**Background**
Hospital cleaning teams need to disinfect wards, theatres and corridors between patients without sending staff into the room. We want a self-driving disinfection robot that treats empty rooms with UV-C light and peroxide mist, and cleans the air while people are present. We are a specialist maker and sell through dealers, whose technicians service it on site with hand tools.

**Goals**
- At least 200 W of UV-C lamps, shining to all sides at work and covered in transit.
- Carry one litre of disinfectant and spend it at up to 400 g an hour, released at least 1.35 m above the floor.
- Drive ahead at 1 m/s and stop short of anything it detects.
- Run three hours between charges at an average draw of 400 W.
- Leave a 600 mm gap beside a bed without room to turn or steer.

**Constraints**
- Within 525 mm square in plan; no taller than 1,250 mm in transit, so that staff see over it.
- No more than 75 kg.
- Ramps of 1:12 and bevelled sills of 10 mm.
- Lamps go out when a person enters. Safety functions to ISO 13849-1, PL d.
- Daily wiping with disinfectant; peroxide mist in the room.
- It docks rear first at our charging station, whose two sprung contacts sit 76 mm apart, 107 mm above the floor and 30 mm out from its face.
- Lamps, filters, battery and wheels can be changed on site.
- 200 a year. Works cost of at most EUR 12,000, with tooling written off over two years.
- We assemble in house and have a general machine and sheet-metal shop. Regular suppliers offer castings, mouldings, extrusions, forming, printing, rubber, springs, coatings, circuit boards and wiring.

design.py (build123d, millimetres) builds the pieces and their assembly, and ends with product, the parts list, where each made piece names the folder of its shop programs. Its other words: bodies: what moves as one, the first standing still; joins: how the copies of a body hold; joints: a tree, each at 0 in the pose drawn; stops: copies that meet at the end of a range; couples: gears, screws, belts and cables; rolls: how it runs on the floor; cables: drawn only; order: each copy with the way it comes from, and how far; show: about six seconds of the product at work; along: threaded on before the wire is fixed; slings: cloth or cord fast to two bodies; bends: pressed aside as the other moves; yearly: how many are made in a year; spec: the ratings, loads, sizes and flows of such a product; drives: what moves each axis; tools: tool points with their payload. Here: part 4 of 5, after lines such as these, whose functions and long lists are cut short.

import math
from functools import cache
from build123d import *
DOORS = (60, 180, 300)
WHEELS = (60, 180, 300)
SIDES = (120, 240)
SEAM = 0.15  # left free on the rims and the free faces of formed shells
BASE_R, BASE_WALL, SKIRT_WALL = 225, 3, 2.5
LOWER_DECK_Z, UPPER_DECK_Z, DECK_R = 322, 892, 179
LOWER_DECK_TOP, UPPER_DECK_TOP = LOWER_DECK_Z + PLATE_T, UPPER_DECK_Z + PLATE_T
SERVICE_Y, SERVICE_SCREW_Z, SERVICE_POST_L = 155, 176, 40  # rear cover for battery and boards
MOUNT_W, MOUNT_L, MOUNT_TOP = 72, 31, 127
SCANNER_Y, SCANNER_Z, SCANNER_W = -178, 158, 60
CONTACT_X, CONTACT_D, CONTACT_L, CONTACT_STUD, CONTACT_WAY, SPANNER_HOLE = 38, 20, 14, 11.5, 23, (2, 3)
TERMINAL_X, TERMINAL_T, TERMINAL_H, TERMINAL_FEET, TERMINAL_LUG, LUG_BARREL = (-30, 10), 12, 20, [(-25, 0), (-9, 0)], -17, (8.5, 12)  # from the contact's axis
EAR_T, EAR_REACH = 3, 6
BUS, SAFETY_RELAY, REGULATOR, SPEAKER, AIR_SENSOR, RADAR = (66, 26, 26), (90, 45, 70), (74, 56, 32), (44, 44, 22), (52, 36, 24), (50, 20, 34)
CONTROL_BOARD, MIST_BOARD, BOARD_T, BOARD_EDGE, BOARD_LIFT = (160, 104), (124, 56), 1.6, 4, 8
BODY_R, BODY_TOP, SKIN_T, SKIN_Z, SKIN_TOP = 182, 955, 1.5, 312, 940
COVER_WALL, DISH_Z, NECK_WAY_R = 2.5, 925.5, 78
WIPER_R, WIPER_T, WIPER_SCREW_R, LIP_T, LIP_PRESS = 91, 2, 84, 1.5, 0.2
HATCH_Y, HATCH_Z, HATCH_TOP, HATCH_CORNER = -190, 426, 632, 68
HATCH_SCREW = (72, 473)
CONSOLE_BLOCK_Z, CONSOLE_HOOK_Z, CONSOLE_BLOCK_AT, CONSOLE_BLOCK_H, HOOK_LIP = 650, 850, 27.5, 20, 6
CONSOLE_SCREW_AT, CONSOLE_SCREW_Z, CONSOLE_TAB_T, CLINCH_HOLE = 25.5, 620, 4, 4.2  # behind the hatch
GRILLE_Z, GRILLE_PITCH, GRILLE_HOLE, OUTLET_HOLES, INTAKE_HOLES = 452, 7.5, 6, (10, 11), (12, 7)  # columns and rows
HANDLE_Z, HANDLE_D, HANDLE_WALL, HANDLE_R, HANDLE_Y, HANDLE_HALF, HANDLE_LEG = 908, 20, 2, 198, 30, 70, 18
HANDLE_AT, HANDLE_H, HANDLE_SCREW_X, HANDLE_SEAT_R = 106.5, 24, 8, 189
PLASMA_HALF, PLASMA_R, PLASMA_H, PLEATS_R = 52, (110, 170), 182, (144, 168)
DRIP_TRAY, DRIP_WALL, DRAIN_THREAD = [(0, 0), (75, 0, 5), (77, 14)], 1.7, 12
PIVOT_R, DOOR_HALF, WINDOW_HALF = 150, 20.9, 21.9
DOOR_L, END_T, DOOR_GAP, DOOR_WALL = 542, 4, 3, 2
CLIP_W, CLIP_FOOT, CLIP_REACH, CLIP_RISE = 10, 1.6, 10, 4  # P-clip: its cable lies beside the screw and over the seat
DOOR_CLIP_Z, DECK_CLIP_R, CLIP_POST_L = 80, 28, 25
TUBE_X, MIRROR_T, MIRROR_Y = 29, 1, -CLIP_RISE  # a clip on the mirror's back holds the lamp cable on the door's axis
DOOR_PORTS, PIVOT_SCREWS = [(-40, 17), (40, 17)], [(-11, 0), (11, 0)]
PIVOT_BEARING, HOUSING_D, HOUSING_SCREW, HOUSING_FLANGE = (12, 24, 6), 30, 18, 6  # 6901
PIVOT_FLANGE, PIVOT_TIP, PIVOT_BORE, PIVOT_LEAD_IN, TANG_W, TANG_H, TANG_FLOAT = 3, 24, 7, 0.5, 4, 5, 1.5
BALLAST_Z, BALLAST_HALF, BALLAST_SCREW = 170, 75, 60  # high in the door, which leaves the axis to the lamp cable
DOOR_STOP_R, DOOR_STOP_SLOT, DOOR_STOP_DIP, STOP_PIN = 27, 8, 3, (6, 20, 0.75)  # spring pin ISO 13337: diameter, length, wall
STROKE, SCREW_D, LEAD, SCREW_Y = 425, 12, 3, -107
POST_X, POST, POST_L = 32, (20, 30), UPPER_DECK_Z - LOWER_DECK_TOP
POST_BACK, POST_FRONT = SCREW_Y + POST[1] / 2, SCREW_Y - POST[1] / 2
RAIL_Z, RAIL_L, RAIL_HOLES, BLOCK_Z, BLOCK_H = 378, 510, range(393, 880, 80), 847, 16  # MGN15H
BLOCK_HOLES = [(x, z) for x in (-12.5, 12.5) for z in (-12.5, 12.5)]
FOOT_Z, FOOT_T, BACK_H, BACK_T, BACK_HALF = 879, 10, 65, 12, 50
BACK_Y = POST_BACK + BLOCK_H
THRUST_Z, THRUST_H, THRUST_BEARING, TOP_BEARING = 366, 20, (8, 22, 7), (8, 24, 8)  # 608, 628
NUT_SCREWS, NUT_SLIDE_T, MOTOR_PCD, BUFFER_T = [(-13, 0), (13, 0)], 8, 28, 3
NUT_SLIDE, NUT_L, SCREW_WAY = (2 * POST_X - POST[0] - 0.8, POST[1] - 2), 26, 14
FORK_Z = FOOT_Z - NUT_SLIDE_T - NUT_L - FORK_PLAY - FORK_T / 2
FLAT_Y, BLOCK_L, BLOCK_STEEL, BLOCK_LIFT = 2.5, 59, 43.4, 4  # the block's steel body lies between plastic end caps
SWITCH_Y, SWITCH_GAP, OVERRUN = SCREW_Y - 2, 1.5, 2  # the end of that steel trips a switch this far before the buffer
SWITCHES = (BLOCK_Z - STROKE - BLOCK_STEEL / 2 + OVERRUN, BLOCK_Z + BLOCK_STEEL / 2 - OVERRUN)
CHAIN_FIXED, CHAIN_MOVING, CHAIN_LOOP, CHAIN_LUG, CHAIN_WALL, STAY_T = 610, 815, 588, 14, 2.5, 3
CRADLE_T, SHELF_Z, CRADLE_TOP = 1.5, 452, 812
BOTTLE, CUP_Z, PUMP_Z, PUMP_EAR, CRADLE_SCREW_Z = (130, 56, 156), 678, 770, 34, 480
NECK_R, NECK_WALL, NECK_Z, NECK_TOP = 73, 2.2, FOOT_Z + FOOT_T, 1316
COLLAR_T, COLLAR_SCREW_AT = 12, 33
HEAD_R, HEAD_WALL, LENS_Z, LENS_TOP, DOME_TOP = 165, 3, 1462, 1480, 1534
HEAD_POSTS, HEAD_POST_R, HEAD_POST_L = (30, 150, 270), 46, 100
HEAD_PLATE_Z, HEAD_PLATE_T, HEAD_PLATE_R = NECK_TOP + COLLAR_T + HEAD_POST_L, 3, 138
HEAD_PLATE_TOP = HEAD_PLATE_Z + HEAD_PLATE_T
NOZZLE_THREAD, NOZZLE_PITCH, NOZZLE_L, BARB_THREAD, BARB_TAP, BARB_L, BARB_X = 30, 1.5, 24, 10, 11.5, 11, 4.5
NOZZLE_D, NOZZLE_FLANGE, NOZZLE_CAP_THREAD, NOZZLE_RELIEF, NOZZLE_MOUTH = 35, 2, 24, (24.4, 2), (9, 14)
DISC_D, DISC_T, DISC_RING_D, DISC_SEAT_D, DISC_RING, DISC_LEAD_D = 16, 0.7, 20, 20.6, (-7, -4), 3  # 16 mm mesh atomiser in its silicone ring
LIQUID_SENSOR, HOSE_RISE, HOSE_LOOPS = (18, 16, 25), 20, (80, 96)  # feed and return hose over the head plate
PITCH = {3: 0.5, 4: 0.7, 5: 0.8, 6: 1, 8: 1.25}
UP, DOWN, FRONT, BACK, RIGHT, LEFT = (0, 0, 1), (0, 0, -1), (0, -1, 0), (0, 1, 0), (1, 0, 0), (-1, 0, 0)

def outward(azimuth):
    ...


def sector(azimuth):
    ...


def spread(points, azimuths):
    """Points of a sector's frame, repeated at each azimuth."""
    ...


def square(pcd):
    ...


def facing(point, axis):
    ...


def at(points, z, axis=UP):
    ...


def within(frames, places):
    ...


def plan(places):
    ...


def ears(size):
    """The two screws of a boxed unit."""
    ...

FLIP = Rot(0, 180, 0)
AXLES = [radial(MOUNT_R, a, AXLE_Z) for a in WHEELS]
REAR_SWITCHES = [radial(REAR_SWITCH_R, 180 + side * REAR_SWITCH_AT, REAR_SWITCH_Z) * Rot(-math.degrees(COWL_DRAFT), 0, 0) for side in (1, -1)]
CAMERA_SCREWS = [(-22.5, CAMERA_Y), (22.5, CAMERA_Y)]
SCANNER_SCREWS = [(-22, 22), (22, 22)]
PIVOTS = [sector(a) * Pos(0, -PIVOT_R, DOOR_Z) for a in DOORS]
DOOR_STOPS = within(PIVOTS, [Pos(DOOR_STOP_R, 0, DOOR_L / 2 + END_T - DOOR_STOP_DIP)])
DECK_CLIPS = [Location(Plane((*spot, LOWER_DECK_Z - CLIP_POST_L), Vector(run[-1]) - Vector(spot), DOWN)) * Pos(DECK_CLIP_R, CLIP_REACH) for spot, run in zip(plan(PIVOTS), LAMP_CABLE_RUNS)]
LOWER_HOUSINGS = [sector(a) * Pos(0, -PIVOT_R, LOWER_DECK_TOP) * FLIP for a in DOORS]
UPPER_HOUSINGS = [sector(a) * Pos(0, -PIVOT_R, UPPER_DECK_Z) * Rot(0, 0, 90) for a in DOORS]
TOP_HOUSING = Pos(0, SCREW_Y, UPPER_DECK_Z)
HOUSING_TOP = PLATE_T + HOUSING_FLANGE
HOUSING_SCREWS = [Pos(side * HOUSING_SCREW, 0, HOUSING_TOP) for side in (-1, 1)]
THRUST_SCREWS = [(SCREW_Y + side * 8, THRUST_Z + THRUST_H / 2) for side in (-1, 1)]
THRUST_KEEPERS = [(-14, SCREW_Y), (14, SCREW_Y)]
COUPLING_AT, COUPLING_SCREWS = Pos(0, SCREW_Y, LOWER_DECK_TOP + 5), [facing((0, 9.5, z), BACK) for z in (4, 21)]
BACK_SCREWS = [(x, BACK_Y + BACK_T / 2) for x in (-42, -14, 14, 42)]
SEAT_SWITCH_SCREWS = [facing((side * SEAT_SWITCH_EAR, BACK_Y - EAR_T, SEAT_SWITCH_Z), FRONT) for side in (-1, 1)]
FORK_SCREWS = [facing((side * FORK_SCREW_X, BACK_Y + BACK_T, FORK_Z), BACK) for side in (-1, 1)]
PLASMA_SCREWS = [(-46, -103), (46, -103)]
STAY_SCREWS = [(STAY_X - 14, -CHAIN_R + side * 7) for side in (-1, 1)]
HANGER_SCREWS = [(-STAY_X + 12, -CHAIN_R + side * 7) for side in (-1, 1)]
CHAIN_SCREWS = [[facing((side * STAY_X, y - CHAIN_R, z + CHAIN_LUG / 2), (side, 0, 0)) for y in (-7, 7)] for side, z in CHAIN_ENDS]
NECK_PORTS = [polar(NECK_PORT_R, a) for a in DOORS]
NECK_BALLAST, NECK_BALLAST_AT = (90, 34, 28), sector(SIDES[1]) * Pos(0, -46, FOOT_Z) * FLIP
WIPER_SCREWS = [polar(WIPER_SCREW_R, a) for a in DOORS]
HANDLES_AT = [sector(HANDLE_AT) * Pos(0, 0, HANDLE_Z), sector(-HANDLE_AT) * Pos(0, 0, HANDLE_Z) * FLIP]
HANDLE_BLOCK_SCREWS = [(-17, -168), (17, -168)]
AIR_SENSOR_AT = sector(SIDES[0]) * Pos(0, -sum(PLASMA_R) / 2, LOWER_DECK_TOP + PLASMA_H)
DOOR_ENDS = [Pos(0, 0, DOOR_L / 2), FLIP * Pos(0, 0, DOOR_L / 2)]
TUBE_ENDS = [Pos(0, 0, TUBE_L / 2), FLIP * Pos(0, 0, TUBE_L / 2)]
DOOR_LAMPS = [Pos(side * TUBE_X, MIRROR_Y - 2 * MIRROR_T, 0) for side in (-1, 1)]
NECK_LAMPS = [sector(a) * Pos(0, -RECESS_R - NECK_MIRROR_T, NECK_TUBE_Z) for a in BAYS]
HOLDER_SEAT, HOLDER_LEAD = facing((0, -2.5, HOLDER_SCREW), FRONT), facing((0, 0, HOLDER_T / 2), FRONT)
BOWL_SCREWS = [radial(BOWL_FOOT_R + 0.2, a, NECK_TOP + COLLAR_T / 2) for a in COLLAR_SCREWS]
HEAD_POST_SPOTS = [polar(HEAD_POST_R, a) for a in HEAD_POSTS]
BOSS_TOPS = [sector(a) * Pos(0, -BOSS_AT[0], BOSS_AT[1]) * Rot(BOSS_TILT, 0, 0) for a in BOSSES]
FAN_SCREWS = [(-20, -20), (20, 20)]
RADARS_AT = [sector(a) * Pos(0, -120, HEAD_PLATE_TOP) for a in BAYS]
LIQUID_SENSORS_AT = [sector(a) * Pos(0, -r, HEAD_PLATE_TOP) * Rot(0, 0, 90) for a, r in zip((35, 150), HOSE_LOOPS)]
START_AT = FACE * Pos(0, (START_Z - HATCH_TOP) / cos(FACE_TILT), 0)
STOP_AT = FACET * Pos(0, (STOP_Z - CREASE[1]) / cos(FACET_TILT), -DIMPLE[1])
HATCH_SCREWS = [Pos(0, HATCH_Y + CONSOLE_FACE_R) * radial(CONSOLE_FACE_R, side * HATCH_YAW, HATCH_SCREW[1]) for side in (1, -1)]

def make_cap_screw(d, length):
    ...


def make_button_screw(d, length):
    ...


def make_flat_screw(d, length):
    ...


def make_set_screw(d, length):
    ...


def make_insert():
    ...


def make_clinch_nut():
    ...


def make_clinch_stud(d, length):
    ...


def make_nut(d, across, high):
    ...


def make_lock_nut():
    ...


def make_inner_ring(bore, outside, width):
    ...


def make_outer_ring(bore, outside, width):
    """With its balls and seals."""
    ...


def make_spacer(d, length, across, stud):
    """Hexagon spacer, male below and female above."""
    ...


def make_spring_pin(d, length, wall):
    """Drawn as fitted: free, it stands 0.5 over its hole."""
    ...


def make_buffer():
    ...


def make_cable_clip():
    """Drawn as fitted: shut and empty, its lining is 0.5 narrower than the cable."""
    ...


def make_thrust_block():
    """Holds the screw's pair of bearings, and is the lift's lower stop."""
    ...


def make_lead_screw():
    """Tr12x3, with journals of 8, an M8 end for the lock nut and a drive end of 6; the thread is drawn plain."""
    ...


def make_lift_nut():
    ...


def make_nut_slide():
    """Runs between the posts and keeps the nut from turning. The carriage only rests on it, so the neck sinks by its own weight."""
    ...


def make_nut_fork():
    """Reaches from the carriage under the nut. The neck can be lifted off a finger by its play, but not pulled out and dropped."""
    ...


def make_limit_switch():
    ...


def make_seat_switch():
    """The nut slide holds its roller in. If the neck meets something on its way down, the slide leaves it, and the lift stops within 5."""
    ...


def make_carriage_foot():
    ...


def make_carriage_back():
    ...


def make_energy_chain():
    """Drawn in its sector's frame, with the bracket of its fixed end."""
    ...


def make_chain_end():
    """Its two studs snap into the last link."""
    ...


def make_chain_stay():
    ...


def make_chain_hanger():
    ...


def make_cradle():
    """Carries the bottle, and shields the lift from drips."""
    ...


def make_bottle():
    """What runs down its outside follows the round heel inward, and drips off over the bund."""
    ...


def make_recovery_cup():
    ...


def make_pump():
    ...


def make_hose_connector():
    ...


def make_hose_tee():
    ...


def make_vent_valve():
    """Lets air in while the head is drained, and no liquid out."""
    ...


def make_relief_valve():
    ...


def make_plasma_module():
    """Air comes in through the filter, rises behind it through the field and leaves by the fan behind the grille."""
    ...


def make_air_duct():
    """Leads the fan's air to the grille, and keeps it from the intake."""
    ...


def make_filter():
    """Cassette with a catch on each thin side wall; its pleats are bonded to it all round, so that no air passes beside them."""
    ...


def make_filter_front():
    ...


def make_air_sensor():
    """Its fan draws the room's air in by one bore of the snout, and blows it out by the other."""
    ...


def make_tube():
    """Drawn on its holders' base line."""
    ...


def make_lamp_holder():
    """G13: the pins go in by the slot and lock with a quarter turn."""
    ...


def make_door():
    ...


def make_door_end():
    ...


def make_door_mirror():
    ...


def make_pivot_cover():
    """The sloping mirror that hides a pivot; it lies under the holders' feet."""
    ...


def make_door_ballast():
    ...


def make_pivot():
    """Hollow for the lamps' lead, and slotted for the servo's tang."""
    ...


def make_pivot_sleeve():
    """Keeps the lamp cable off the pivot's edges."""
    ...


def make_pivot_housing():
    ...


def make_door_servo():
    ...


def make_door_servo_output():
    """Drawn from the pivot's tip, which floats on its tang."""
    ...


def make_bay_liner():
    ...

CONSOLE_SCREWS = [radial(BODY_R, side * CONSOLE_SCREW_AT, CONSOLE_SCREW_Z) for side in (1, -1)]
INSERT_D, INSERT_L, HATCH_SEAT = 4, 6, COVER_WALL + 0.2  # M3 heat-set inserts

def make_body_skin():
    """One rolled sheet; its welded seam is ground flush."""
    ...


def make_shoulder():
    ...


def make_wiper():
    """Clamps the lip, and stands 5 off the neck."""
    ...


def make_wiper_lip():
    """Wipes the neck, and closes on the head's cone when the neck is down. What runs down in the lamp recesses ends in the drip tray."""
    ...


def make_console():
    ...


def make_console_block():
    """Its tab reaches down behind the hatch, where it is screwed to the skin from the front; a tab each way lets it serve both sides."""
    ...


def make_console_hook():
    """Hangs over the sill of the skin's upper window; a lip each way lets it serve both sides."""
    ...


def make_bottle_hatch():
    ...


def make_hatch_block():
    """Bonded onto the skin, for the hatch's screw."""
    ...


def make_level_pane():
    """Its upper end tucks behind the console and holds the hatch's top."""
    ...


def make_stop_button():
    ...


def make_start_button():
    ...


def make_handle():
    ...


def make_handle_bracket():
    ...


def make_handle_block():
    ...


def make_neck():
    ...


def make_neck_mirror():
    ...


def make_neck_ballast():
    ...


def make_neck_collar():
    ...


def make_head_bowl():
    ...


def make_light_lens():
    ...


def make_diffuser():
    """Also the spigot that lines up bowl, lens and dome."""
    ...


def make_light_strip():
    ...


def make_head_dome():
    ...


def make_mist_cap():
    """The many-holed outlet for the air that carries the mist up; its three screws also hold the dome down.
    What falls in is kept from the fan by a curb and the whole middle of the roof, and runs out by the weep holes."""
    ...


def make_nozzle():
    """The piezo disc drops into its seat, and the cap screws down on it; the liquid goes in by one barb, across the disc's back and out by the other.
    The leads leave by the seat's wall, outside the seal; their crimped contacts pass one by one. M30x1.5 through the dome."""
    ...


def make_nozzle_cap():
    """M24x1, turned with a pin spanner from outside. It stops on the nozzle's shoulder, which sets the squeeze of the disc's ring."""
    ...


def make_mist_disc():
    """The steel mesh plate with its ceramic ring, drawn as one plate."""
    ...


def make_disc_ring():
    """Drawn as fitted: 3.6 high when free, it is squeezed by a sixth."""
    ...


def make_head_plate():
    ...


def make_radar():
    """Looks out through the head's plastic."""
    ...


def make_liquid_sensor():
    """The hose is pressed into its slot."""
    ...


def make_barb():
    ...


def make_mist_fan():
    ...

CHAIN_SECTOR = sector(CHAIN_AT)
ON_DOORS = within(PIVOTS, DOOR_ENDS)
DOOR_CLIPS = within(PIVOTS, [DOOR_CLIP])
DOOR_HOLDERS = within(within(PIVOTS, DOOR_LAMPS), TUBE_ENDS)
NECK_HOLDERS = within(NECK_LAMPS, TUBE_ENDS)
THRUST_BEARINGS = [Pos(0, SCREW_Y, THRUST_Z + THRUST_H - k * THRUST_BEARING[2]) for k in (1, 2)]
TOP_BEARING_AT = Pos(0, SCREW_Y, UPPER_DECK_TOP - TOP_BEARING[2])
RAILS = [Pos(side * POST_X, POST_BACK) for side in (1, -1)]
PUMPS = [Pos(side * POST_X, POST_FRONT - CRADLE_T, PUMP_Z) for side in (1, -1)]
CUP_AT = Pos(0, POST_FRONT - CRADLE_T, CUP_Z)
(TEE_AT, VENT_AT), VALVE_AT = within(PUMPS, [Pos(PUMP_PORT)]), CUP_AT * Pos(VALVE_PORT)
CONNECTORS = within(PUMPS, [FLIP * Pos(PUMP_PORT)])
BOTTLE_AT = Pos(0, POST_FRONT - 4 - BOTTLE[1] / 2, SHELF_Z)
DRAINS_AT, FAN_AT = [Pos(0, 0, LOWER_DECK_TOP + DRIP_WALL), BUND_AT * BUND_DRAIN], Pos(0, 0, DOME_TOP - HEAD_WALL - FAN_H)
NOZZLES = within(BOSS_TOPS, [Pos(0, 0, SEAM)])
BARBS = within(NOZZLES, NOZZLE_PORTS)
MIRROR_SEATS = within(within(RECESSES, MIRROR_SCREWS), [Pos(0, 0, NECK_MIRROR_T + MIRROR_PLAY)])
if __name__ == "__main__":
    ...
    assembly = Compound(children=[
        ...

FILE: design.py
        *[COUPLING_AT * p * Pos(0, 0, FLAT_Y - 3.5) * make_set_screw(4, 6) for p in COUPLING_SCREWS],  # Coupling screw
        Pos(0, SCREW_Y, THRUST_Z) * make_thrust_block(),  # Thrust block-1
        *[facing((side * (POST_X + POST[0] / 2), y, z), (side, 0, 0)) * make_cap_screw(5, 25) for side in (1, -1) for y, z in THRUST_SCREWS],  # Thrust block screw
        *[p * make_inner_ring(*THRUST_BEARING) for p in THRUST_BEARINGS],  # Thrust bearing inner ring
        *[p * make_outer_ring(*THRUST_BEARING) for p in THRUST_BEARINGS],  # Thrust bearing outer ring
        *[p * make_button_screw(4, 6) for p in at(THRUST_KEEPERS, THRUST_Z + THRUST_H)],  # Keeper screw
        THRUST_BEARINGS[1] * Pos(0, 0, -4) * make_nut(8, 13, 4),  # Screw lock nut-1
        Pos(0, SCREW_Y) * make_lead_screw(),  # Lead screw-1
        Pos(0, SCREW_Y, FOOT_Z - NUT_SLIDE_T) * make_lift_nut(),  # Lift nut-1
        Pos(0, SCREW_Y, FOOT_Z - NUT_SLIDE_T) * make_nut_slide(),  # Nut slide-1
        *[Pos(0, SCREW_Y) * p * make_cap_screw(3, 12) for p in at(NUT_SCREWS, FOOT_Z - NUT_SLIDE_T - 5, DOWN)],  # Lift nut screw
        TOP_BEARING_AT * make_inner_ring(*TOP_BEARING),  # Top bearing inner ring-1
        TOP_BEARING_AT * make_outer_ring(*TOP_BEARING),  # Top bearing outer ring-1
        Pos(0, BACK_Y + BACK_T / 2, THRUST_Z + THRUST_H) * FLIP * make_buffer(),  # Buffer-1
        Pos(0, -NECK_R - 10.5, UPPER_DECK_Z) * make_buffer(),  # Buffer-2
        *[Pos(POST_X + POST[0] / 2, SWITCH_Y, z) * make_limit_switch() for z in SWITCHES],  # Limit switch
        *[facing((POST_X + POST[0] / 2 + 6, SWITCH_Y, z), RIGHT) * make_button_screw(3, 12) for z in SWITCHES],  # Switch screw
        Pos(0, BACK_Y, FOOT_Z) * make_carriage_back(),  # Carriage back-1
        Pos() * make_seat_switch(),  # Seat switch-1
        *[p * make_button_screw(3, 8) for p in SEAT_SWITCH_SCREWS],  # Seat switch screw
        Pos(0, BACK_Y, FORK_Z) * make_nut_fork(),  # Nut fork-1
        *[p * make_cap_screw(5, 25) for p in FORK_SCREWS],  # Fork screw
        *[p * facing((x, BLOCK_H + BACK_T, BLOCK_Z + z), BACK) * make_cap_screw(3, 16) for p in RAILS for x, z in BLOCK_HOLES],  # Rail block screw
        Pos(0, 0, FOOT_Z) * make_carriage_foot(),  # Carriage foot-1
        *[p * make_flat_screw(5, 20) for p in at(BACK_SCREWS, NECK_Z)],  # Carriage screw
        NECK_BALLAST_AT * make_neck_ballast(),  # Neck ballast-1
        *[NECK_BALLAST_AT * p * make_button_screw(4, 10) for p in ears(NECK_BALLAST)],  # Neck ballast screw
        CHAIN_SECTOR * make_chain_stay(),  # Chain stay-1
        CHAIN_SECTOR * make_chain_hanger(),  # Chain hanger-1
        *[CHAIN_SECTOR * p * make_button_screw(3, 8) for p in at(STAY_SCREWS, LOWER_DECK_TOP + STAY_T) + at(HANGER_SCREWS, FOOT_Z - STAY_T, DOWN)],  # Stay screw
        CHAIN_SECTOR * make_energy_chain(),  # Energy chain-1
        CHAIN_SECTOR * make_chain_end(),  # Chain end-1
        *[CHAIN_SECTOR * p * Pos(0, 0, -CHAIN_WALL) * FLIP * make_button_screw(3, 6) for end in CHAIN_SCREWS for p in end],  # Chain screw
        Pos() * make_cradle(),  # Bottle cradle-1
        *[facing((side * POST_X, POST_FRONT - CRADLE_T, CRADLE_SCREW_Z), FRONT) * make_button_screw(4, 10) for side in (1, -1)],  # Cradle screw
        BOTTLE_AT * make_bottle(),  # Bottle-1
        CUP_AT * make_recovery_cup(),  # Recovery cup-1
        *[p * make_pump() for p in PUMPS],  # Pump
        TEE_AT * make_hose_tee(),  # Hose tee-1
        VENT_AT * make_vent_valve(),  # Vent valve-1
        *[p * make_hose_connector() for p in CONNECTORS],  # Hose connector
        VALVE_AT * make_relief_valve(),  # Relief valve-1
        *[p * make_button_screw(4, 12) for p in [CUP_AT * facing((side * POST_X, -2.5, 26), FRONT) for side in (1, -1)]
          + within(PUMPS, [facing((0, -2.5, side * PUMP_EAR), FRONT) for side in (1, -1)])],  # Pump screw
        *[sector(a) * Pos(0, 0, LOWER_DECK_TOP) * make_plasma_module() for a in SIDES],  # Plasma module
        *[sector(a) * Pos(0, 0, GRILLE_Z) * make_air_duct() for a in SIDES],  # Air duct
        *[p * make_button_screw(4, 8) for p in at(spread(PLASMA_SCREWS, SIDES), LOWER_DECK_TOP + EAR_T) + within([AIR_SENSOR_AT], ears(AIR_SENSOR))],  # Plasma screw
        AIR_SENSOR_AT * make_air_sensor(),  # Air sensor-1
        *[sector(a) * Pos(0, 0, LOWER_DECK_TOP) * make_filter() for a in SIDES],  # Filter
        *[sector(a) * make_filter_front() for a in SIDES],  # Filter front
        *[sector(a) * Pos(0, -PIVOT_R, LOWER_DECK_TOP + POST_L / 2) * make_bay_liner() for a in DOORS],  # Bay liner
        *[p * make_pivot_housing() for p in LOWER_HOUSINGS + UPPER_HOUSINGS + [TOP_HOUSING]],  # Pivot housing
        *[p * make_cap_screw(4, 12) for p in within(LOWER_HOUSINGS + [TOP_HOUSING], HOUSING_SCREWS)],  # Housing screw
        *[p * make_inner_ring(*PIVOT_BEARING) for p in LOWER_HOUSINGS + UPPER_HOUSINGS],  # Pivot bearing inner ring
        *[p * make_outer_ring(*PIVOT_BEARING) for p in LOWER_HOUSINGS + UPPER_HOUSINGS],  # Pivot bearing outer ring
        *[p * Pos(0, 0, HOUSING_TOP) * make_door_servo() for p in UPPER_HOUSINGS],  # Door servo
        *[p * DOOR_ENDS[0] * Pos(0, 0, PIVOT_TIP) * make_door_servo_output() for p in PIVOTS],  # Door servo output
        *[p * Pos(0, 0, EAR_T) * make_cap_screw(4, 16) for p in within(UPPER_HOUSINGS, HOUSING_SCREWS)],  # Servo screw
        *[p * make_door() for p in PIVOTS],  # Door
        *[p * make_door_end() for p in ON_DOORS],  # Door end

        *[p * make_flat_screw(4, 16) for p in within(ON_DOORS, at(DOOR_PORTS, END_T))],  # Door end screw
        *[p * make_spring_pin(*STOP_PIN) for p in DOOR_STOPS],  # Stop pin
        *[p * make_pivot() for p in ON_DOORS],  # Pivot
        *[p * make_button_screw(3, 8) for p in within(ON_DOORS, at(PIVOT_SCREWS, -PIVOT_FLANGE, DOWN))],  # Pivot screw
        *[p * Pos(0, 0, PIVOT_FLANGE - DOOR_L / 2) * make_pivot_sleeve() for p in PIVOTS],  # Pivot sleeve
        *[p * make_door_mirror() for p in PIVOTS],  # Door mirror
        *[p * Pos(0, MIRROR_Y, BALLAST_Z) * make_door_ballast() for p in PIVOTS],  # Door ballast
        *[p * facing((0, MIRROR_Y - MIRROR_T, BALLAST_Z + side * BALLAST_SCREW), FRONT) * make_button_screw(3, 6) for p in PIVOTS for side in (1, -1)],  # Door ballast screw
        *[p * make_cable_clip() for p in DOOR_CLIPS + DECK_CLIPS],  # Cable clip
        *[p * Pos(0, 0, -MIRROR_T) * make_clinch_stud(4, 10) for p in DOOR_CLIPS],  # Clinch stud
        *[p * Pos(0, 0, CLIP_FOOT) * make_lock_nut() for p in DOOR_CLIPS],  # Clip lock nut
        *[p * Pos(0, 0, -CLIP_POST_L) * make_spacer(4, CLIP_POST_L, 7, 6) for p in DECK_CLIPS],  # Clip post
        *[p * Pos(0, 0, CLIP_FOOT) * make_cap_screw(4, 12) for p in DECK_CLIPS],  # Clip screw, thread lock
        *[p * make_pivot_cover() for p in within(PIVOTS, TUBE_ENDS)],  # Pivot cover
        *[p * make_lamp_holder() for p in DOOR_HOLDERS + NECK_HOLDERS],  # Lamp holder
        *[p * HOLDER_SEAT * make_button_screw(3, 8) for p in DOOR_HOLDERS + NECK_HOLDERS],  # Holder screw
        *[p * make_tube() for p in within(PIVOTS, DOOR_LAMPS) + NECK_LAMPS],  # UV tube
        Pos() * make_body_skin(),  # Body skin-1
        Pos() * make_console(),  # Console-1
        *[Pos(0, 0, CONSOLE_BLOCK_Z) * turn * make_console_block() for turn in (Pos(), FLIP)],  # Console block
        *[Pos(0, 0, CONSOLE_HOOK_Z) * turn * make_console_hook() for turn in (Pos(), FLIP)],  # Console hook
        *[p * make_insert() for p in within(HATCH_SCREWS, [Pos(0, 0, -HATCH_SEAT)]) + at(FAN_SCREWS, DOME_TOP, DOWN)],  # Insert
        *[p * Pos(0, 0, -SKIN_T) * FLIP * make_clinch_nut() for p in CONSOLE_SCREWS],  # Clinch nut
        *[p * Pos(0, 0, CONSOLE_TAB_T) * make_button_screw(3, 8) for p in CONSOLE_SCREWS],  # Console screw
        STOP_AT * Pos(0, 0, SEAM) * make_stop_button(),  # Stop button-1
        START_AT * make_start_button(),  # Start button-1
        *[p * make_nut(22, 26, 4) for p in within([STOP_AT, START_AT], [Pos(0, 0, -COVER_WALL - 4.2)]) + within(REAR_SWITCHES, [Pos(0, 0, -BASE_WALL - 4.6)])],  # Button nut
        Pos() * make_bottle_hatch(),  # Bottle hatch-1
        Pos(0, HATCH_Y + COVER_WALL + 0.15) * make_level_pane(),  # Level pane-1
        *[Pos(0, 0, HATCH_SCREW[1]) * turn * make_hatch_block() for turn in (Pos(), FLIP)],  # Hatch block
        *[p * Pos(0, 0, 1.5 * SEAM) * make_button_screw(3, 8) for p in HATCH_SCREWS],  # Hatch screw
        Pos(0, 0, HANDLE_Z) * make_handle(),  # Handle-1
        *[p * make_handle_bracket() for p in HANDLES_AT],  # Handle bracket
        *[p * make_cap_screw(5, 20) for p in within(HANDLES_AT, [facing((side * HANDLE_SCREW_X, -HANDLE_SEAT_R, 0), FRONT) for side in (-1, 1)])],  # Handle screw
        *[p * make_handle_block() for p in HANDLES_AT],  # Handle block
        *[p * make_cap_screw(5, 25) for p in at(spread(HANDLE_BLOCK_SCREWS, (HANDLE_AT, -HANDLE_AT)), HANDLE_Z + 10)],  # Handle block screw
        *[p * make_spacer(4, DISH_Z - COVER_WALL - UPPER_DECK_TOP, 7, 6) for p in at(WIPER_SCREWS, UPPER_DECK_TOP)],  # Shoulder spacer
        Pos() * make_shoulder(),  # Shoulder cover-1
        Pos(0, 0, DISH_Z + SEAM) * make_wiper_lip(),  # Wiper lip-1
        Pos(0, 0, DISH_Z + SEAM + LIP_T) * make_wiper(),  # Wiper collar-1
        *[p * make_button_screw(4, 12) for p in at(WIPER_SCREWS, DISH_Z + SEAM + LIP_T + WIPER_T)],  # Wiper screw
        Pos(0, 0, NECK_Z) * make_neck(),  # Neck-1
        *[p * make_neck_mirror() for p in NECK_LAMPS],  # Neck mirror
        *[p * make_button_screw(3, 6) for p in MIRROR_SEATS],  # Mirror screw
        *[p * make_cap_screw(6, 25) for p in at(NECK_PORTS, FOOT_Z, DOWN) + at(NECK_PORTS, NECK_TOP + COLLAR_T)],  # Neck screw
        Pos(0, 0, NECK_TOP) * make_neck_collar(),  # Neck collar-1
        Pos() * make_head_bowl(),  # Head bowl-1
        *[p * make_flat_screw(3, 8) for p in BOWL_SCREWS],  # Bowl screw
        *[p * make_spacer(5, HEAD_POST_L, 8, 8) for z in (NECK_TOP + COLLAR_T, HEAD_PLATE_TOP) for p in at(HEAD_POST_SPOTS, z)],  # Head post
        Pos(0, 0, HEAD_PLATE_Z) * make_head_plate(),  # Head plate-1
        *[p * make_radar() for p in RADARS_AT],  # Presence radar
        *[p * make_button_screw(4, 8) for p in within(RADARS_AT, ears(RADAR))],  # Radar screw
        *[p * make_liquid_sensor() for p in LIQUID_SENSORS_AT],  # Liquid sensor
        *[p * make_button_screw(4, 8) for p in within(LIQUID_SENSORS_AT, ears(LIQUID_SENSOR))],  # Liquid sensor screw
        FAN_AT * make_mist_fan(),  # Mist fan-1
        *[FAN_AT * p * make_cap_screw(3, 25) for p in at(FAN_SCREWS, 0, DOWN)],  # Fan screw
        Pos() * make_diffuser(),  # Diffuser-1
        Pos() * make_light_lens(),  # Light lens-1
        sector(180) * make_light_strip(),  # Light strip-1
        Pos() * make_head_dome(),  # Head dome-1
        *[p * make_nozzle() for p in NOZZLES],  # Nozzle
        *[p * make_barb() for p in BARBS],  # Hose barb
        *[p * make_mist_disc() for p in NOZZLES],  # Mist disc
        *[p * make_disc_ring() for p in NOZZLES],  # Disc ring
        *[p * make_nozzle_cap() for p in NOZZLES],  # Nozzle cap
        *[p * Pos(0, 0, -HEAD_WALL - 6) * make_nut(NOZZLE_THREAD, 36, 6) for p in BOSS_TOPS],  # Nozzle nut
        Pos(0, 0, DOME_TOP) * make_mist_cap(),  # Mist cap-1
        *[p * make_cap_screw(5, 16) for p in at(HEAD_POST_SPOTS, DOME_TOP + 4)],  # Cap screw
    ])


# ---------------------------------------------------------------- product

def copies(name, count=1, unit=0):
    """The copies of a piece that belong to one unit, when each unit has count of them."""
    return [f"{name}-{unit * count + k + 1}" for k in range(count)]


def some(name, first, last):
    return [f"{name}-{k}" for k in range(first, last + 1)]


def each(unit, *names):
    return [f"{name}-{unit + 1}" for name in names]


def way(place):
    return tuple(round(v, 4) for v in place.z_axis.direction)


def against(direction):
    return tuple(-v for v in direction)


def put(names, direction=UP, travel=30):
    return {"put": [names] if isinstance(names, str) else names, "from": direction, "travel": travel}


def singly(name, places, travel=30, first=1, reverse=False):
    """One step for each copy, along its own axis."""
    return [put(f"{name}-{first + k}", against(way(p)) if reverse else way(p), travel) for k, p in enumerate(places)]


def group(name, steps, direction=UP, travel=30):
    return [{"group": name, "steps": steps}, put("@" + name, direction, travel)]


def bearing(name, k):
    return [f"{name} inner ring-{k}", f"{name} outer ring-{k}"]


def made(folder, material, finish, **more):
    return {"folder": folder, "material": material, "finish": finish, **more}


def unit(name, finish, grams, material="steel", threads=(), **more):
    return {"bought": name, "finish": finish, "grams": grams, "material": material, **({"threads": list(threads)} if threads else {}), **more}


def thread(place, d, length, male=False, pitch=None):
    return {"male": male, "d": d, "pitch": pitch or PITCH[d], "from": tuple(place.position), "to": tuple((place * Pos(0, 0, -length)).position)}


def spacer(d, length, stud, grams):
    return unit(f"hexagon spacer M{d} x {length:g}, male-female", "stainless steel", grams, "stainless steel 304",
                [thread(Pos(), d, stud, True), thread(Pos(0, 0, length), d, min(length - 1.5, 3 * d))])


ALU, SHEET, WHITE, GREY, BLACK = "aluminium 6061-T6", "aluminium 5052-H32", "#eef1f0 paint", "#7d8790 paint", "black plastic"
GEARMOTOR = "servo gearmotor 24 V 100 W 3000 rpm, with 20:1 planetary gearbox, spring brake of 0.2 N m and 1000-line encoder"
OMNI_WHEEL, GUIDE, LEAD_SCREW = "double-row omni wheel 127 mm, bore 20 keyed", "profile rail MGN15H x 510", "lead screw Tr12x3 with machined ends and polymer nut"
LIFT_MOTOR, SERVO = "DC motor 24 V 30 W 3000 rpm, with 7.5:1 planetary gearbox and Hall encoder", "bus servo 24 V, 200:1, with absolute angle sensor"
CHAIN = "energy chain 10 x 23 inside, R28, with end brackets"
ATOMISER = "piezo mesh atomiser 16 mm, 110 kHz, 1.5 W, in a 20 mm silicone ring"
# Every screw and nut in metal is set with medium threadlocker, but those that hold a plastic shell, are undone in service or carry current; no join says so
# Ring screws, cowl screws, wiper screws, bowl screws and cap screws pass through ABS, and have a dry nylon patch instead.
SCREWS = {
    "ISO7380 M3x6": ["Camera screw", "Scanner screw", "Board screw", "Door ballast screw", "Chain screw", "Mirror screw"],
    "ISO7380 M3x8": ["Stay screw", "Pivot screw", "Holder screw", "Seat switch screw", "Console screw", "Hatch screw"],
    "ISO7380 M3x10": ["Lift motor screw"],
    "ISO7380 M3x12": ["Switch screw"],
    "ISO7380 M4x6": ["Keeper screw"],
    "ISO7380 M4x8": ["Driver screw", "Bracket screw", "Bay screw", "Plasma screw", "Strap screw", "Radar screw", "Regulator screw", "Leak sensor screw", "Liquid sensor screw"],
    "ISO7380 M4x10": ["Lug screw", "Retainer screw", "Neck ballast screw", "Cradle screw", "Service screw", "Bund screw"],
    "ISO7380 M4x12": ["Cowl screw", "Pump screw", "Wiper screw", "Ring screw", "Gate screw"],
    "ISO7380 M4x20": ["Carrier screw", "Terminal screw"],
    "ISO7380 M5x10": ["Castor screw", "Cable lug screw"],
    "ISO7380 M6x20": ["Pillar foot screw", "Riser foot screw", "Rear post screw"],
    "ISO7380 M8x16": ["Wheel screw"],
    "ISO7380 M8x20": ["Mount screw"],
    "ISO4762 M3x12": ["Rail screw", "Lift nut screw"],
    "ISO4762 M3x16": ["Rail block screw"],
    "ISO4762 M3x25": ["Fan screw"],
    "ISO4762 M4x12": ["Housing screw", "Clip screw, thread lock"],
    "ISO4762 M4x16": ["Servo screw"],
    "ISO4762 M5x16": ["Gearbox screw", "Post screw", "Cap screw"],
    "ISO4762 M5x20": ["Handle screw"],
    "ISO4762 M5x25": ["Thrust block screw", "Handle block screw", "Fork screw"],
    "ISO4762 M6x25": ["Neck screw"],
    "ISO10642 M3x8": ["Bowl screw"],
    "ISO10642 M4x16": ["Door end screw"],
    "ISO10642 M4x12": ["Tray screw"],
    "ISO10642 M5x20": ["Carriage screw"],
    "ISO10642 M6x20": ["Pillar head screw", "Deck screw"],
    "ISO4026 M4x6": ["Coupling screw"],
    "INSERT M3x6": ["Insert"],
    "CLINCH M3": ["Clinch nut"],
    "STUD M4x10": ["Clinch stud"],
    "ISO10511 M4": ["Clip lock nut"],
    "ISO4035 M8": ["Screw lock nut"],
    "ISO2338 6x12": ["Dowel"],
    "FOOT 10x3": ["Buffer"],
    "BEARING 6804": ["Wheel bearing inner ring", "Wheel bearing outer ring"],
    "BEARING 6901": ["Pivot bearing inner ring", "Pivot bearing outer ring"],
    "BEARING 608": ["Thrust bearing inner ring", "Thrust bearing outer ring"],
    "BEARING 628": ["Top bearing inner ring", "Top bearing outer ring"],
}

PIECES = {
    "Bottom plate": made("bottom_plate", "mild steel S235", "zinc steel"),
    "Ring lug": made("ring_lug", ALU, "aluminium"),
    "Skirt": made("skirt", "ABS", "#1b1d1f plastic"),
    "Bumper ring": made("bumper_ring", "ABS", WHITE),
    "Sensor band": made("sensor_band", "acrylic", "#15181c plastic"),
    "Cowl": made("cowl", "ABS", WHITE),
    "Service cover": made("service_cover", "ABS", WHITE),
    "Charging contact": made("charging_contact", "brass C360", "nickel", threads=[thread(Pos(0, 0, -2), 8, CONTACT_STUD - 2, True)]),
    "Contact terminal": made("contact_terminal", "brass C360", "nickel", threads=[thread(facing((0, TERMINAL_T / 2, TERMINAL_H / 2), BACK), 8, TERMINAL_T)]),
    "Contact carrier": made("contact_carrier", "phenolic laminate", "#7a4a26 plastic"),
    "Wheel mount": made("wheel_mount", ALU, "aluminium"),
    "Axle": made("axle", "steel C45", "blackened steel"),
    "Inner spacer": made("inner_spacer", "stainless steel 303", "stainless steel"),
    "Outer spacer": made("outer_spacer", "stainless steel 303", "stainless steel"),
    "Hub spacer": made("hub_spacer", "stainless steel 303", "stainless steel"),
    "Wheel washer": made("wheel_washer", "stainless steel 304", "stainless steel"),
    "Bearing retainer": made("bearing_retainer", SHEET, "aluminium"),
    "Pillar": made("pillar", ALU, "aluminium"),
    "Rear pillar": made("rear_pillar", ALU, "aluminium"),
    "Short pillar": made("short_pillar", ALU, "aluminium"),
    "Riser": made("riser", ALU, "black paint"),
    "Battery tray": made("battery_tray", SHEET, "aluminium"),
    "Battery pad": made("battery_pad", "rubber EPDM", "black rubber"),
    "Battery strap": made("battery_strap", "stainless steel 304", "stainless steel"),
    "Battery gate": made("battery_gate", "stainless steel 304", "stainless steel"),
    "Top plate": made("top_plate", ALU, WHITE),
    "Sensor bracket": made("sensor_bracket", SHEET, "aluminium"),
    "Control board": made("control_board", "FR4", "green"),
    "Mist board": made("mist_board", "FR4", "green"),
    "Lower deck": made("lower_deck", ALU, "aluminium"),
    "Upper deck": made("upper_deck", ALU, "aluminium"),
    "Rail post": made("rail_post", ALU, "aluminium"),
    "Rear post": made("rear_post", ALU, "aluminium"),
    "Thrust block": made("thrust_block", ALU, "aluminium"),
    "Carriage back": made("carriage_back", ALU, "aluminium"),
    "Carriage foot": made("carriage_foot", ALU, "aluminium"),
    "Nut slide": made("nut_slide", "acetal (POM)", "white plastic"),
    "Nut fork": made("nut_fork", ALU, "aluminium"),
    "Chain stay": made("chain_stay", "stainless steel 304", "stainless steel"),
    "Chain hanger": made("chain_hanger", "stainless steel 304", "stainless steel"),
    "Bottle cradle": made("bottle_cradle", "stainless steel 304", "stainless steel"),
    "Drip tray": made("drip_tray", "HDPE", "white plastic"),
    "Bund": made("bund", "HDPE", "white plastic"),
    "Air duct": made("air_duct", "PA12", "white plastic"),
    "Filter front": made("filter_front", SHEET, WHITE),
    "Bay liner": made("bay_liner", SHEET, "aluminium"),
    "Pivot housing": made("pivot_housing", ALU, "aluminium"),
    "Pivot": made("pivot", "stainless steel 303", "stainless steel"),
    "Door": made("door", "aluminium 6063-T6", WHITE),
    "Door end": made("door_end", ALU, "aluminium"),
    "Door mirror": made("door_mirror", "aluminium 1050-H14", "polished aluminium"),
    "Pivot cover": made("pivot_cover", "aluminium 1050-H14", "polished aluminium"),
    "Body skin": made("body_skin", SHEET, WHITE),
    "Console": made("console", "ABS", GREY),
    "Console block": made("console_block", "PA12", "white plastic"),
    "Console hook": made("console_hook", "PA12", "white plastic"),
    "Bottle hatch": made("bottle_hatch", "ABS", GREY),
    "Hatch block": made("hatch_block", "PA12", "white plastic"),
    "Level pane": made("level_pane", "acrylic", "#15202a plastic"),
    "Handle": made("handle", "aluminium 6063-T6", WHITE),
    "Handle bracket": made("handle_bracket", ALU, WHITE),
    "Handle block": made("handle_block", ALU, "aluminium"),
    "Shoulder cover": made("shoulder_cover", "ABS", WHITE),
    "Wiper collar": made("wiper_collar", SHEET, WHITE),
    "Wiper lip": made("wiper_lip", "silicone", "white rubber", flexible=True),
    "Neck": made("neck", "aluminium 6063-T6", WHITE),
    "Neck mirror": made("neck_mirror", "aluminium 1050-H14", "polished aluminium"),
    "Neck collar": made("neck_collar", ALU, "aluminium"),
    "Head bowl": made("head_bowl", "ABS", WHITE),
    "Head plate": made("head_plate", SHEET, "aluminium"),
    "Diffuser": made("diffuser", "acrylic", "white plastic"),
    "Light lens": made("light_lens", "acrylic", "#e8402a plastic"),
    "Head dome": made("head_dome", "ABS", WHITE),
    "Nozzle": made("nozzle", "PP", "white plastic", threads=[thread(Pos(0, 0, -2.5), NOZZLE_THREAD, NOZZLE_L - 2.5, True, NOZZLE_PITCH),
                                                             thread(Pos(0, 0, NOZZLE_FLANGE), NOZZLE_CAP_THREAD, NOZZLE_FLANGE - DISC_RING[1] - NOZZLE_RELIEF[1], pitch=1)]),
    "Nozzle cap": made("nozzle_cap", "PP", "white plastic", threads=[thread(Pos(0, 0, NOZZLE_FLANGE), NOZZLE_CAP_THREAD, NOZZLE_FLANGE - DISC_RING[1], True, 1)]),
    "Mist cap": made("mist_cap", "PA12", WHITE),
    "Wheel hub": unit(OMNI_WHEEL, "aluminium", 380, "aluminium"),
    "Roller row": unit(OMNI_WHEEL, "#303234 rubber", 130, "polyurethane"),
    "Gearbox": unit(GEARMOTOR, "steel", 520),
    "Gearbox output": unit(GEARMOTOR, "steel", 170),
    "Wheel stator": unit(GEARMOTOR, "black paint", 330),
    "Wheel rotor": unit(GEARMOTOR, "steel", 200),
    "Wheel brake": unit(GEARMOTOR, "zinc steel", 140),
    "Wheel encoder": unit(GEARMOTOR, BLACK, 20, "plastic"),
    "Hub key": unit("parallel key DIN 6885 A 6x6x22", "steel", 6),
    "Stub key": unit("parallel key DIN 6885 A 4x4x14", "steel", 2),
    "Stop pin": unit("slotted spring pin ISO 13337 6x20, stainless", "stainless steel", 2, "stainless steel 304"),
    "Wheel driver": unit("CAN servo driver 18-36 V, 6 A rated, 15 A peak, with separate logic supply, regulated brake output, speed monitor output and an input that lifts the brake", "#2f3a48 paint", 210, "aluminium"),
    "Anti-tip castor": unit("spring-loaded ball castor with two-hole flange, ball 25.4, travel 7, 15 to 120 N, 1000 N when home", "zinc steel", 240),
    "Loudspeaker": unit("boxed loudspeaker 8 ohm 3 W", BLACK, 45, "plastic"),
    "Floor light": unit("sealed side-emitting LED strip 24 V 2 W, amber and green on a common anode, self-adhesive", "#ffa424 plastic", 14, "plastic"),
    "Bumper": unit("rubber safety edge 20 x 10 with switch strip and 8k2 end resistor, self-adhesive", "#26292c rubber", 170, "rubber"),
    "Battery": unit("lithium-ion pack 25.9 V 48 Ah, with protection board, thermistor, an input that switches its output off and a charge port that is dead until docked", "#27476e plastic", 7500, "plastic"),
    "Battery buffer": unit("self-adhesive EPDM sponge pad 30 x 30 x 3", "black rubber", 1, "foam"),
    "Sonar": unit("ultrasonic range sensor 24 V with RS-485, in a 16 mm rubber sleeve", BLACK, 10, "plastic"),
    "Depth camera": unit("USB depth camera 5 V 2 W", "#202326 paint", 72, "aluminium", [thread(Pos(x, 0), 3, 6) for x, _ in CAMERA_SCREWS]),
    "Laser scanner": unit("safety laser scanner 270 degrees, 9-28 V 4 W, with two protective fields and their switching outputs", BLACK, 250, "plastic", [thread(facing((x, SCANNER_W / 2, z), BACK), 3, 6) for x, z in SCANNER_SCREWS]),
    "Computer": unit("fanless industrial computer 12 V 25 W, with Wi-Fi and CAN", "#3b4046 paint", 950, "aluminium"),
    "Contactor": unit("safety contactor 50 A DC: two contacts in series, each with its own 24 V coil and mirror contact", BLACK, 170, "plastic"),
    "Safety relay": unit("configurable safety relay 24 V, 45 wide: 16 inputs for contacts, OSSDs and 8k2 safety edges, three two-channel outputs, monitored reset and contactor feedback", "#e0b820 plastic", 280, "plastic"),
    "Main switch": unit("key switch 22 mm, off and on", "stainless steel", 45, "plastic", [thread(Pos(), 22, 14, True, 1)]),
    "Brake release switch": unit("key switch 22 mm, changeover, 24 V 3 A; its key comes out only with the brakes on", "stainless steel", 45, "plastic", [thread(Pos(), 22, 14, True, 1)]),
    "Converter": unit("DC converter 18-36 V to 12 V, 60 W", "black paint", 190, "aluminium"),
    "Regulator": unit("buck-boost DC converter 18-36 V to 24 V, 8 A, with current limit", "black paint", 260, "aluminium"),
    "Fuse holder": unit("two-way fuse holder with a 50 A MIDI fuse and a 7.5 A blade fuse", BLACK, 45, "plastic"),
    "Distribution block": unit("two-pole distribution block 60 A, with a blade fuse for each branch", BLACK, 80, "plastic"),
    "Small grommet": unit("push-in grommet for a 12 mm hole", "black rubber", 1, "rubber EPDM"),
    "Middle grommet": unit("push-in grommet for a 24 mm hole", "black rubber", 2, "rubber EPDM"),
    "Large grommet": unit("push-in grommet for a 48 mm hole", "black rubber", 3, "rubber EPDM"),
    "Pivot sleeve": unit("flanged PTFE cable sleeve 7 x 28, bore 6", "white plastic", 1, "PTFE"),
    "Cable clip": unit("rubber-lined aluminium P-clip for 5 mm cable, 10 wide, M4", "aluminium", 2, "aluminium"),
    "Clip post": spacer(4, CLIP_POST_L, 6, 7),
    "Cowl insert": unit("flanged, knurled press-in insert M4 for plastics", "brass", 2, "brass", [thread(Pos(0, 0, BASE_WALL - 0.3), 4, BASE_WALL + 1.7)]),
    "Board spacer": spacer(3, BOARD_LIFT, 5, 1),
    "Shoulder spacer": spacer(4, DISH_Z - COVER_WALL - UPPER_DECK_TOP, 6, 7),
    "Service post": spacer(4, SERVICE_POST_L, 6, 11),
    "Head post": spacer(5, HEAD_POST_L, 8, 42),
    "Rail": unit(GUIDE, "steel", 540),
    "Rail block": unit(GUIDE, "steel", 92, threads=[thread(facing((x, BLOCK_H, z), BACK), 3, 5) for x, z in BLOCK_HOLES]),
    "Lead screw": unit(LEAD_SCREW, "stainless steel", 390, threads=[thread(Pos(0, 0, THRUST_Z + 7), 8, 7, True), thread(Pos(0, 0, UPPER_DECK_Z - 3), SCREW_D, UPPER_DECK_Z - 3 - THRUST_Z - THRUST_H, True, LEAD)]),
    "Lift nut": unit(LEAD_SCREW, "#d8c9a0 plastic", 8, "acetal (POM)", [thread(Pos(), SCREW_D, NUT_L, pitch=LEAD)]),
    "Lift motor": unit(LIFT_MOTOR, "zinc steel", 560, threads=[thread(p, 3, 6) for p in at(square(MOTOR_PCD), 0)]),
    "Lift motor shaft": unit(LIFT_MOTOR, "steel", 10),
    "Coupling": unit("jaw coupling 19 x 25, bores 6 and 6", "aluminium", 16, "aluminium", [thread(p, 4, 6.5) for p in COUPLING_SCREWS]),
    "Limit switch": unit("flat inductive limit switch 24 V, NPN, range 4 mm", "#e0a020 plastic", 6, "plastic"),
    "Seat switch": unit("sealed micro switch with roller, 24 V 0.1 A", BLACK, 5, "plastic"),
    "Energy chain": unit(CHAIN, BLACK, 65, "PA6", flexible=True),
    "Chain end": unit(CHAIN, BLACK, 5, "PA6"),
    "Bottle": unit("HDPE bottle 1 l with vented cap, dip tube and two barbed quick couplings", "white plastic", 90, "HDPE"),
    "Recovery cup": unit("HDPE catch container 65 ml, with two hose barbs", "white plastic", 20, "HDPE"),
    "Pump": unit("peristaltic pump 24 V 5 W, 40 ml/min", "#2c5fa8 plastic", 140, "plastic"),
    "Hose connector": unit("PVDF straight barbed connector for 4 mm hose", "white plastic", 1, "plastic"),
    "Hose tee": unit("PVDF barbed tee for 4 mm hose", "white plastic", 1, "plastic"),
    "Relief valve": unit("PVDF relief valve 0.1 bar, barbed for 4 mm hose", "white plastic", 3, "plastic"),
    "Vent valve": unit("PVDF vacuum breaker, barbed for 4 mm hose", "white plastic", 3, "plastic"),
    "Drain fitting": unit("PVDF bulkhead drain M12x1 with seal, barbed for 4 mm hose", "white plastic", 3, "plastic", [thread(Pos(), DRAIN_THREAD, 14, True, 1)]),
    "Drain nut": unit("PVDF lock nut M12x1", "white plastic", 1, "plastic", [thread(Pos(0, 0, 4), DRAIN_THREAD, 4, pitch=1)]),
    "Presence radar": unit("sealed FMCW safety radar sensor for vehicles, 24 V 2 W, 60 GHz, 140 degrees, 6 m, with RS-485 for the vehicle's own motion, two OSSD outputs and two inputs to chain them", BLACK, 50, "plastic"),
    "Liquid sensor": unit("optical liquid sensor for 6 mm hose, 24 V, NPN, closed while liquid is in it", BLACK, 8, "plastic"),
    "Leak sensor": unit("optical leak sensor in PFA with its bracket, 24 V, NPN, closed while dry", "white plastic", 10, "plastic"),
    "Plasma module": unit("plasma air cleaning module 24 V 25 W, with fan", "zinc steel", 1700, threads=[thread(Pos(x, -sum(PLASMA_R) / 2, PLASMA_H), 4, 8) for x, _ in plan(ears(AIR_SENSOR))]),
    "Filter": unit("fine-particle and carbon filter cassette", "white plastic", 90, "ABS"),
    "Air sensor": unit("peroxide, humidity and PM2.5 sensor 24 V with RS-485, aspirated through a 22 mm snout", "#2c5fa8 plastic", 55, "plastic"),
    "Door servo": unit(SERVO, BLACK, 140, "aluminium"),
    "Door servo output": unit(SERVO, "steel", 12),
    "Door ballast": unit("electronic ballast 20-32 V with soft start, 2 x 25 W at 0.75 A", "aluminium", 190, "aluminium", [thread(facing((0, 0, side * BALLAST_SCREW), FRONT), 3, 7) for side in (-1, 1)]),
    "Neck ballast": unit("potted electronic ballast 20-32 V with soft start, 3 x 25 W at 0.75 A", "aluminium", 230, "aluminium"),
    "Lamp holder": unit("ceramic lamp holder G13", "white plastic", 12, "ceramic"),
    "UV tube": unit("high-output UV-C lamp T8 G13 25 W, 0.75 A, 253.7 nm, ordered 361 long", "#a8f2ff plastic", 75, "glass"),
    "Stop button": unit("latching emergency stop switch 22 mm, two opening contacts", "#8e1a24 plastic", 40, "plastic", [thread(Pos(), 22, 14, True, 1)]),
    "Start button": unit("lit push switch 22 mm, green LED 24 V", "#2ee84a plastic", 25, "plastic", [thread(Pos(), 22, 14, True, 1)]),
    "Button nut": unit("panel nut M22x1", BLACK, 2, "PA6", [thread(Pos(0, 0, 4), 22, 4, pitch=1)]),
    "Nozzle nut": unit("PVDF lock nut M30x1.5", "white plastic", 4, "plastic", [thread(Pos(0, 0, 6), NOZZLE_THREAD, 6, pitch=NOZZLE_PITCH)]),
    "Mist disc": unit(ATOMISER, "stainless steel", 1, "stainless steel 316"),
    "Disc ring": unit(ATOMISER, "white rubber", 1, "silicone"),
    "Cable lug": unit("tinned right-angle ring terminal M5 for 4 mm2", "nickel", 2, "copper"),
    "Hose barb": unit("PVDF hose barb M5 x 10 for 4 mm hose, with PTFE thread seal", "white plastic", 1, "plastic", [thread(Pos(), 5, BARB_THREAD, True)]),
    "Mist fan": unit("fan 50 x 15, 24 V 2 W", BLACK, 28, "plastic"),
    "Light strip": unit("addressable LED strip 24 V 5 W, self-adhesive", "white plastic", 35, "plastic"),
    **{name: {"bought": size, **({"finish": "stainless steel"} if size.startswith("ISO") else {})} for size, names in SCREWS.items() for name in names},
}

BODIES = {"frame": ["Bottom plate-1"]}
JOINTS = [{"name": "lift", "type": "slide", "on": "frame", "moves": "neck", "at": (0, POST_BACK, BLOCK_Z), "axis": UP, "range": [-STROKE, 0]},
          {"name": "lift screw", "type": "hinge", "on": "frame", "moves": "lift screw", "at": (0, SCREW_Y, THRUST_Z + THRUST_H), "axis": UP}]
COUPLES = [{"follows": "lift screw", "drive": "lift", "ratio": -360 / LEAD, "between": ["Lead screw-1", "Lift nut-1"], "unit": True}]
# Lift: 0.062 N m/A x 7.5 x 0.8 on a 3 mm lead at 30% gives 234 N/A over 0.2 A idle, and the board allows 0.92 A.
# The nut only pushes, and the seat switch stops it before it meets the fork, so nothing is pinched with more than the neck's own 60 N. Each stow runs on until that switch opens, which tests it.
DRIVES = [{"joint": "lift", "by": ["Lift motor-1", "Lift motor shaft-1"], "rated": 165, "peak": 165, "speed": 20}]

JOINS = [
    *[[name, "Bottom plate-1", "press"] for name in [*copies("Dowel", 6), "Small grommet-1"]],  # m6 dowels in H7 holes, drawn at one size
    *[[name, "Top plate-1", "press"] for name in [*copies("Large grommet", 2), "Small grommet-2"]],
    *[[name, "Lower deck-1", "press"] for name in some("Middle grommet", 1, 2) + some("Middle grommet", 7, 8)],
    *[[name, "Upper deck-1", "press"] for name in some("Middle grommet", 3, 6)],
    ["Middle grommet-9", "Head plate-1", "press"], ["Middle grommet-10", "Body skin-1", "press"], ["Battery pad-1", "Battery tray-1", "glue"],
    *[[name, "Battery tray-1", "glue"] for name in copies("Battery buffer", 2)],
    *[[name, f"Pump-{k}", "press"] for name, k in zip(["Hose tee-1", "Vent valve-1", *copies("Hose connector", 2)], (1, 2, 1, 2))], ["Relief valve-1", "Recovery cup-1", "press"],  # barbs in soft tube ends
    *[[f"Air duct-{k}", f"Plasma module-{k}", "glue"] for k in (1, 2)],
    *[[name, "Skirt-1", "glue"] for name in copies("Floor light", 3)],
    *[[name, "Bumper ring-1", "glue"] for name in copies("Bumper", 2) + ["Sensor band-1"]],
    *[[name, "Sensor band-1", "glue"] for name in copies("Sonar", 6)],
    *[[name, "Cowl-1", "press"] for name in copies("Cowl insert", 3)],
    *[[f"Thrust bearing {ring} ring-{k}", seat, "press"] for k in (1, 2) for ring, seat in (("inner", "Lead screw-1"), ("outer", "Thrust block-1"))],
    ["Top bearing outer ring-1", "Pivot housing-7", "press"],
    ["Buffer-1", "Thrust block-1", "glue"], ["Buffer-2", "Upper deck-1", "glue"],
    ["Bottle-1", "Bottle cradle-1", "rests"], ["Energy chain-1", "Chain end-1", "snap"],
    *[[f"Filter-{k}", other + f"-{k}", how] for k in (1, 2) for other, how in (("Plasma module", "snap"), ("Filter front", "glue"))],
    *[[f"Pivot bearing outer ring-{k}", f"Pivot housing-{k}", "press"] for k in range(1, 7)],
    *[[f"UV tube-{k + 1}", holder, "snap"] for k in range(9) for holder in copies("Lamp holder", 2, k)],  # the pins lock by a quarter turn against the contact springs
    *[[name, "Console-1", "glue"] for name in copies("Console block", 2) + copies("Console hook", 2)],
    *[[insert, block, "press"] for insert, block in zip(copies("Insert", 4), copies("Hatch block", 2) + 2 * ["Mist cap-1"])],  # melted in by their knurls
    *[[name, "Body skin-1", "glue"] for name in copies("Hatch block", 2)],
    *[[name, "Body skin-1", "press"] for name in copies("Clinch nut", 2)],
    ["Level pane-1", "Bottle hatch-1", "glue"],
    *[[name, "Handle-1", "glue"] for name in copies("Handle bracket", 2)],
    *[[name, "Diffuser-1", "glue"] for name in ("Head bowl-1", "Light lens-1", "Light strip-1")],
]
BODIES["lift screw"] = ["Lead screw-1", "Coupling-1", *copies("Coupling screw", 2), "Lift motor shaft-1", "Screw lock nut-1", *copies("Thrust bearing inner ring", 2), "Top bearing inner ring-1"]
BODIES["neck"] = [
    *each(0, "Carriage foot", "Carriage back", "Lift nut", "Nut slide", "Nut fork", "Seat switch", "Neck ballast", "Chain hanger", "Chain end", "Neck", "Neck collar", "Head bowl", "Head plate", "Mist fan", "Mist board",
          "Diffuser", "Light lens", "Light strip", "Head dome", "Mist cap"),
    *[name for piece, count in (("Rail block", 2), ("Rail block screw", 8), ("Lift nut screw", 2), ("Seat switch screw", 2), ("Carriage screw", 4), ("Neck ballast screw", 2), ("Neck mirror", 3), ("Neck screw", 6),
                                ("Bowl screw", 6), ("Head post", 6), ("Hose barb", 18), ("Fan screw", 2), ("Nozzle", 9), ("Mist disc", 9), ("Nozzle nut", 9),
                                ("Cap screw", 3), ("Mirror screw", 12), ("Presence radar", 3), ("Radar screw", 6), ("Disc ring", 9), ("Nozzle cap", 9), ("Liquid sensor", 2),
                                ("Liquid sensor screw", 4), ("Fork screw", 2)) for name in copies(piece, count)],
    "Middle grommet-9", *some("Insert", 3, 4), *some("Stay screw", 3, 4), *some("Chain screw", 3, 4), *some("Board spacer", 7, 10), *some("Board screw", 7, 10),
    *some("Lamp holder", 13, 18), *some("Holder screw", 13, 18), *some("UV tube", 7, 9),
]
for k, azimuth in enumerate(WHEELS):
    wheel, rotor, axis = f"wheel {k + 1}", f"wheel rotor {k + 1}", {"type": "hinge", "on": "frame", "at": tuple((AXLES[k] * Pos(0, 0, MOUNT_L / 2)).position), "axis": outward(azimuth)}
    BODIES[wheel] = [*each(k, "Axle", "Inner spacer", "Hub spacer", "Hub key", "Stub key", "Wheel hub", "Wheel washer", "Wheel screw", "Gearbox output"),
                     *copies("Roller row", 2, k), *copies("Wheel bearing inner ring", 2, k)]
    BODIES[rotor] = each(k, "Wheel rotor")
    JOINTS += [{"name": wheel, "moves": wheel, **axis}, {"name": rotor, "moves": rotor, **axis, "at": tuple((AXLES[k] * Pos(0, 0, -58)).position)}]
    COUPLES += [{"follows": rotor, "drive": wheel, "ratio": 20, "between": each(k, "Wheel rotor", "Gearbox output"), "unit": True}]
    DRIVES += [{"joint": wheel, "by": each(k, "Wheel stator", "Wheel rotor"), "rated": 5.7, "peak": 14, "speed": 900, "brake": True}]
    JOINS += [[ring, f"Axle-{k + 1}", "press"] for ring in copies("Wheel bearing inner ring", 2, k) + each(k, "Hub key", "Stub key")]  # keys tight in P9 seats, drawn at one size
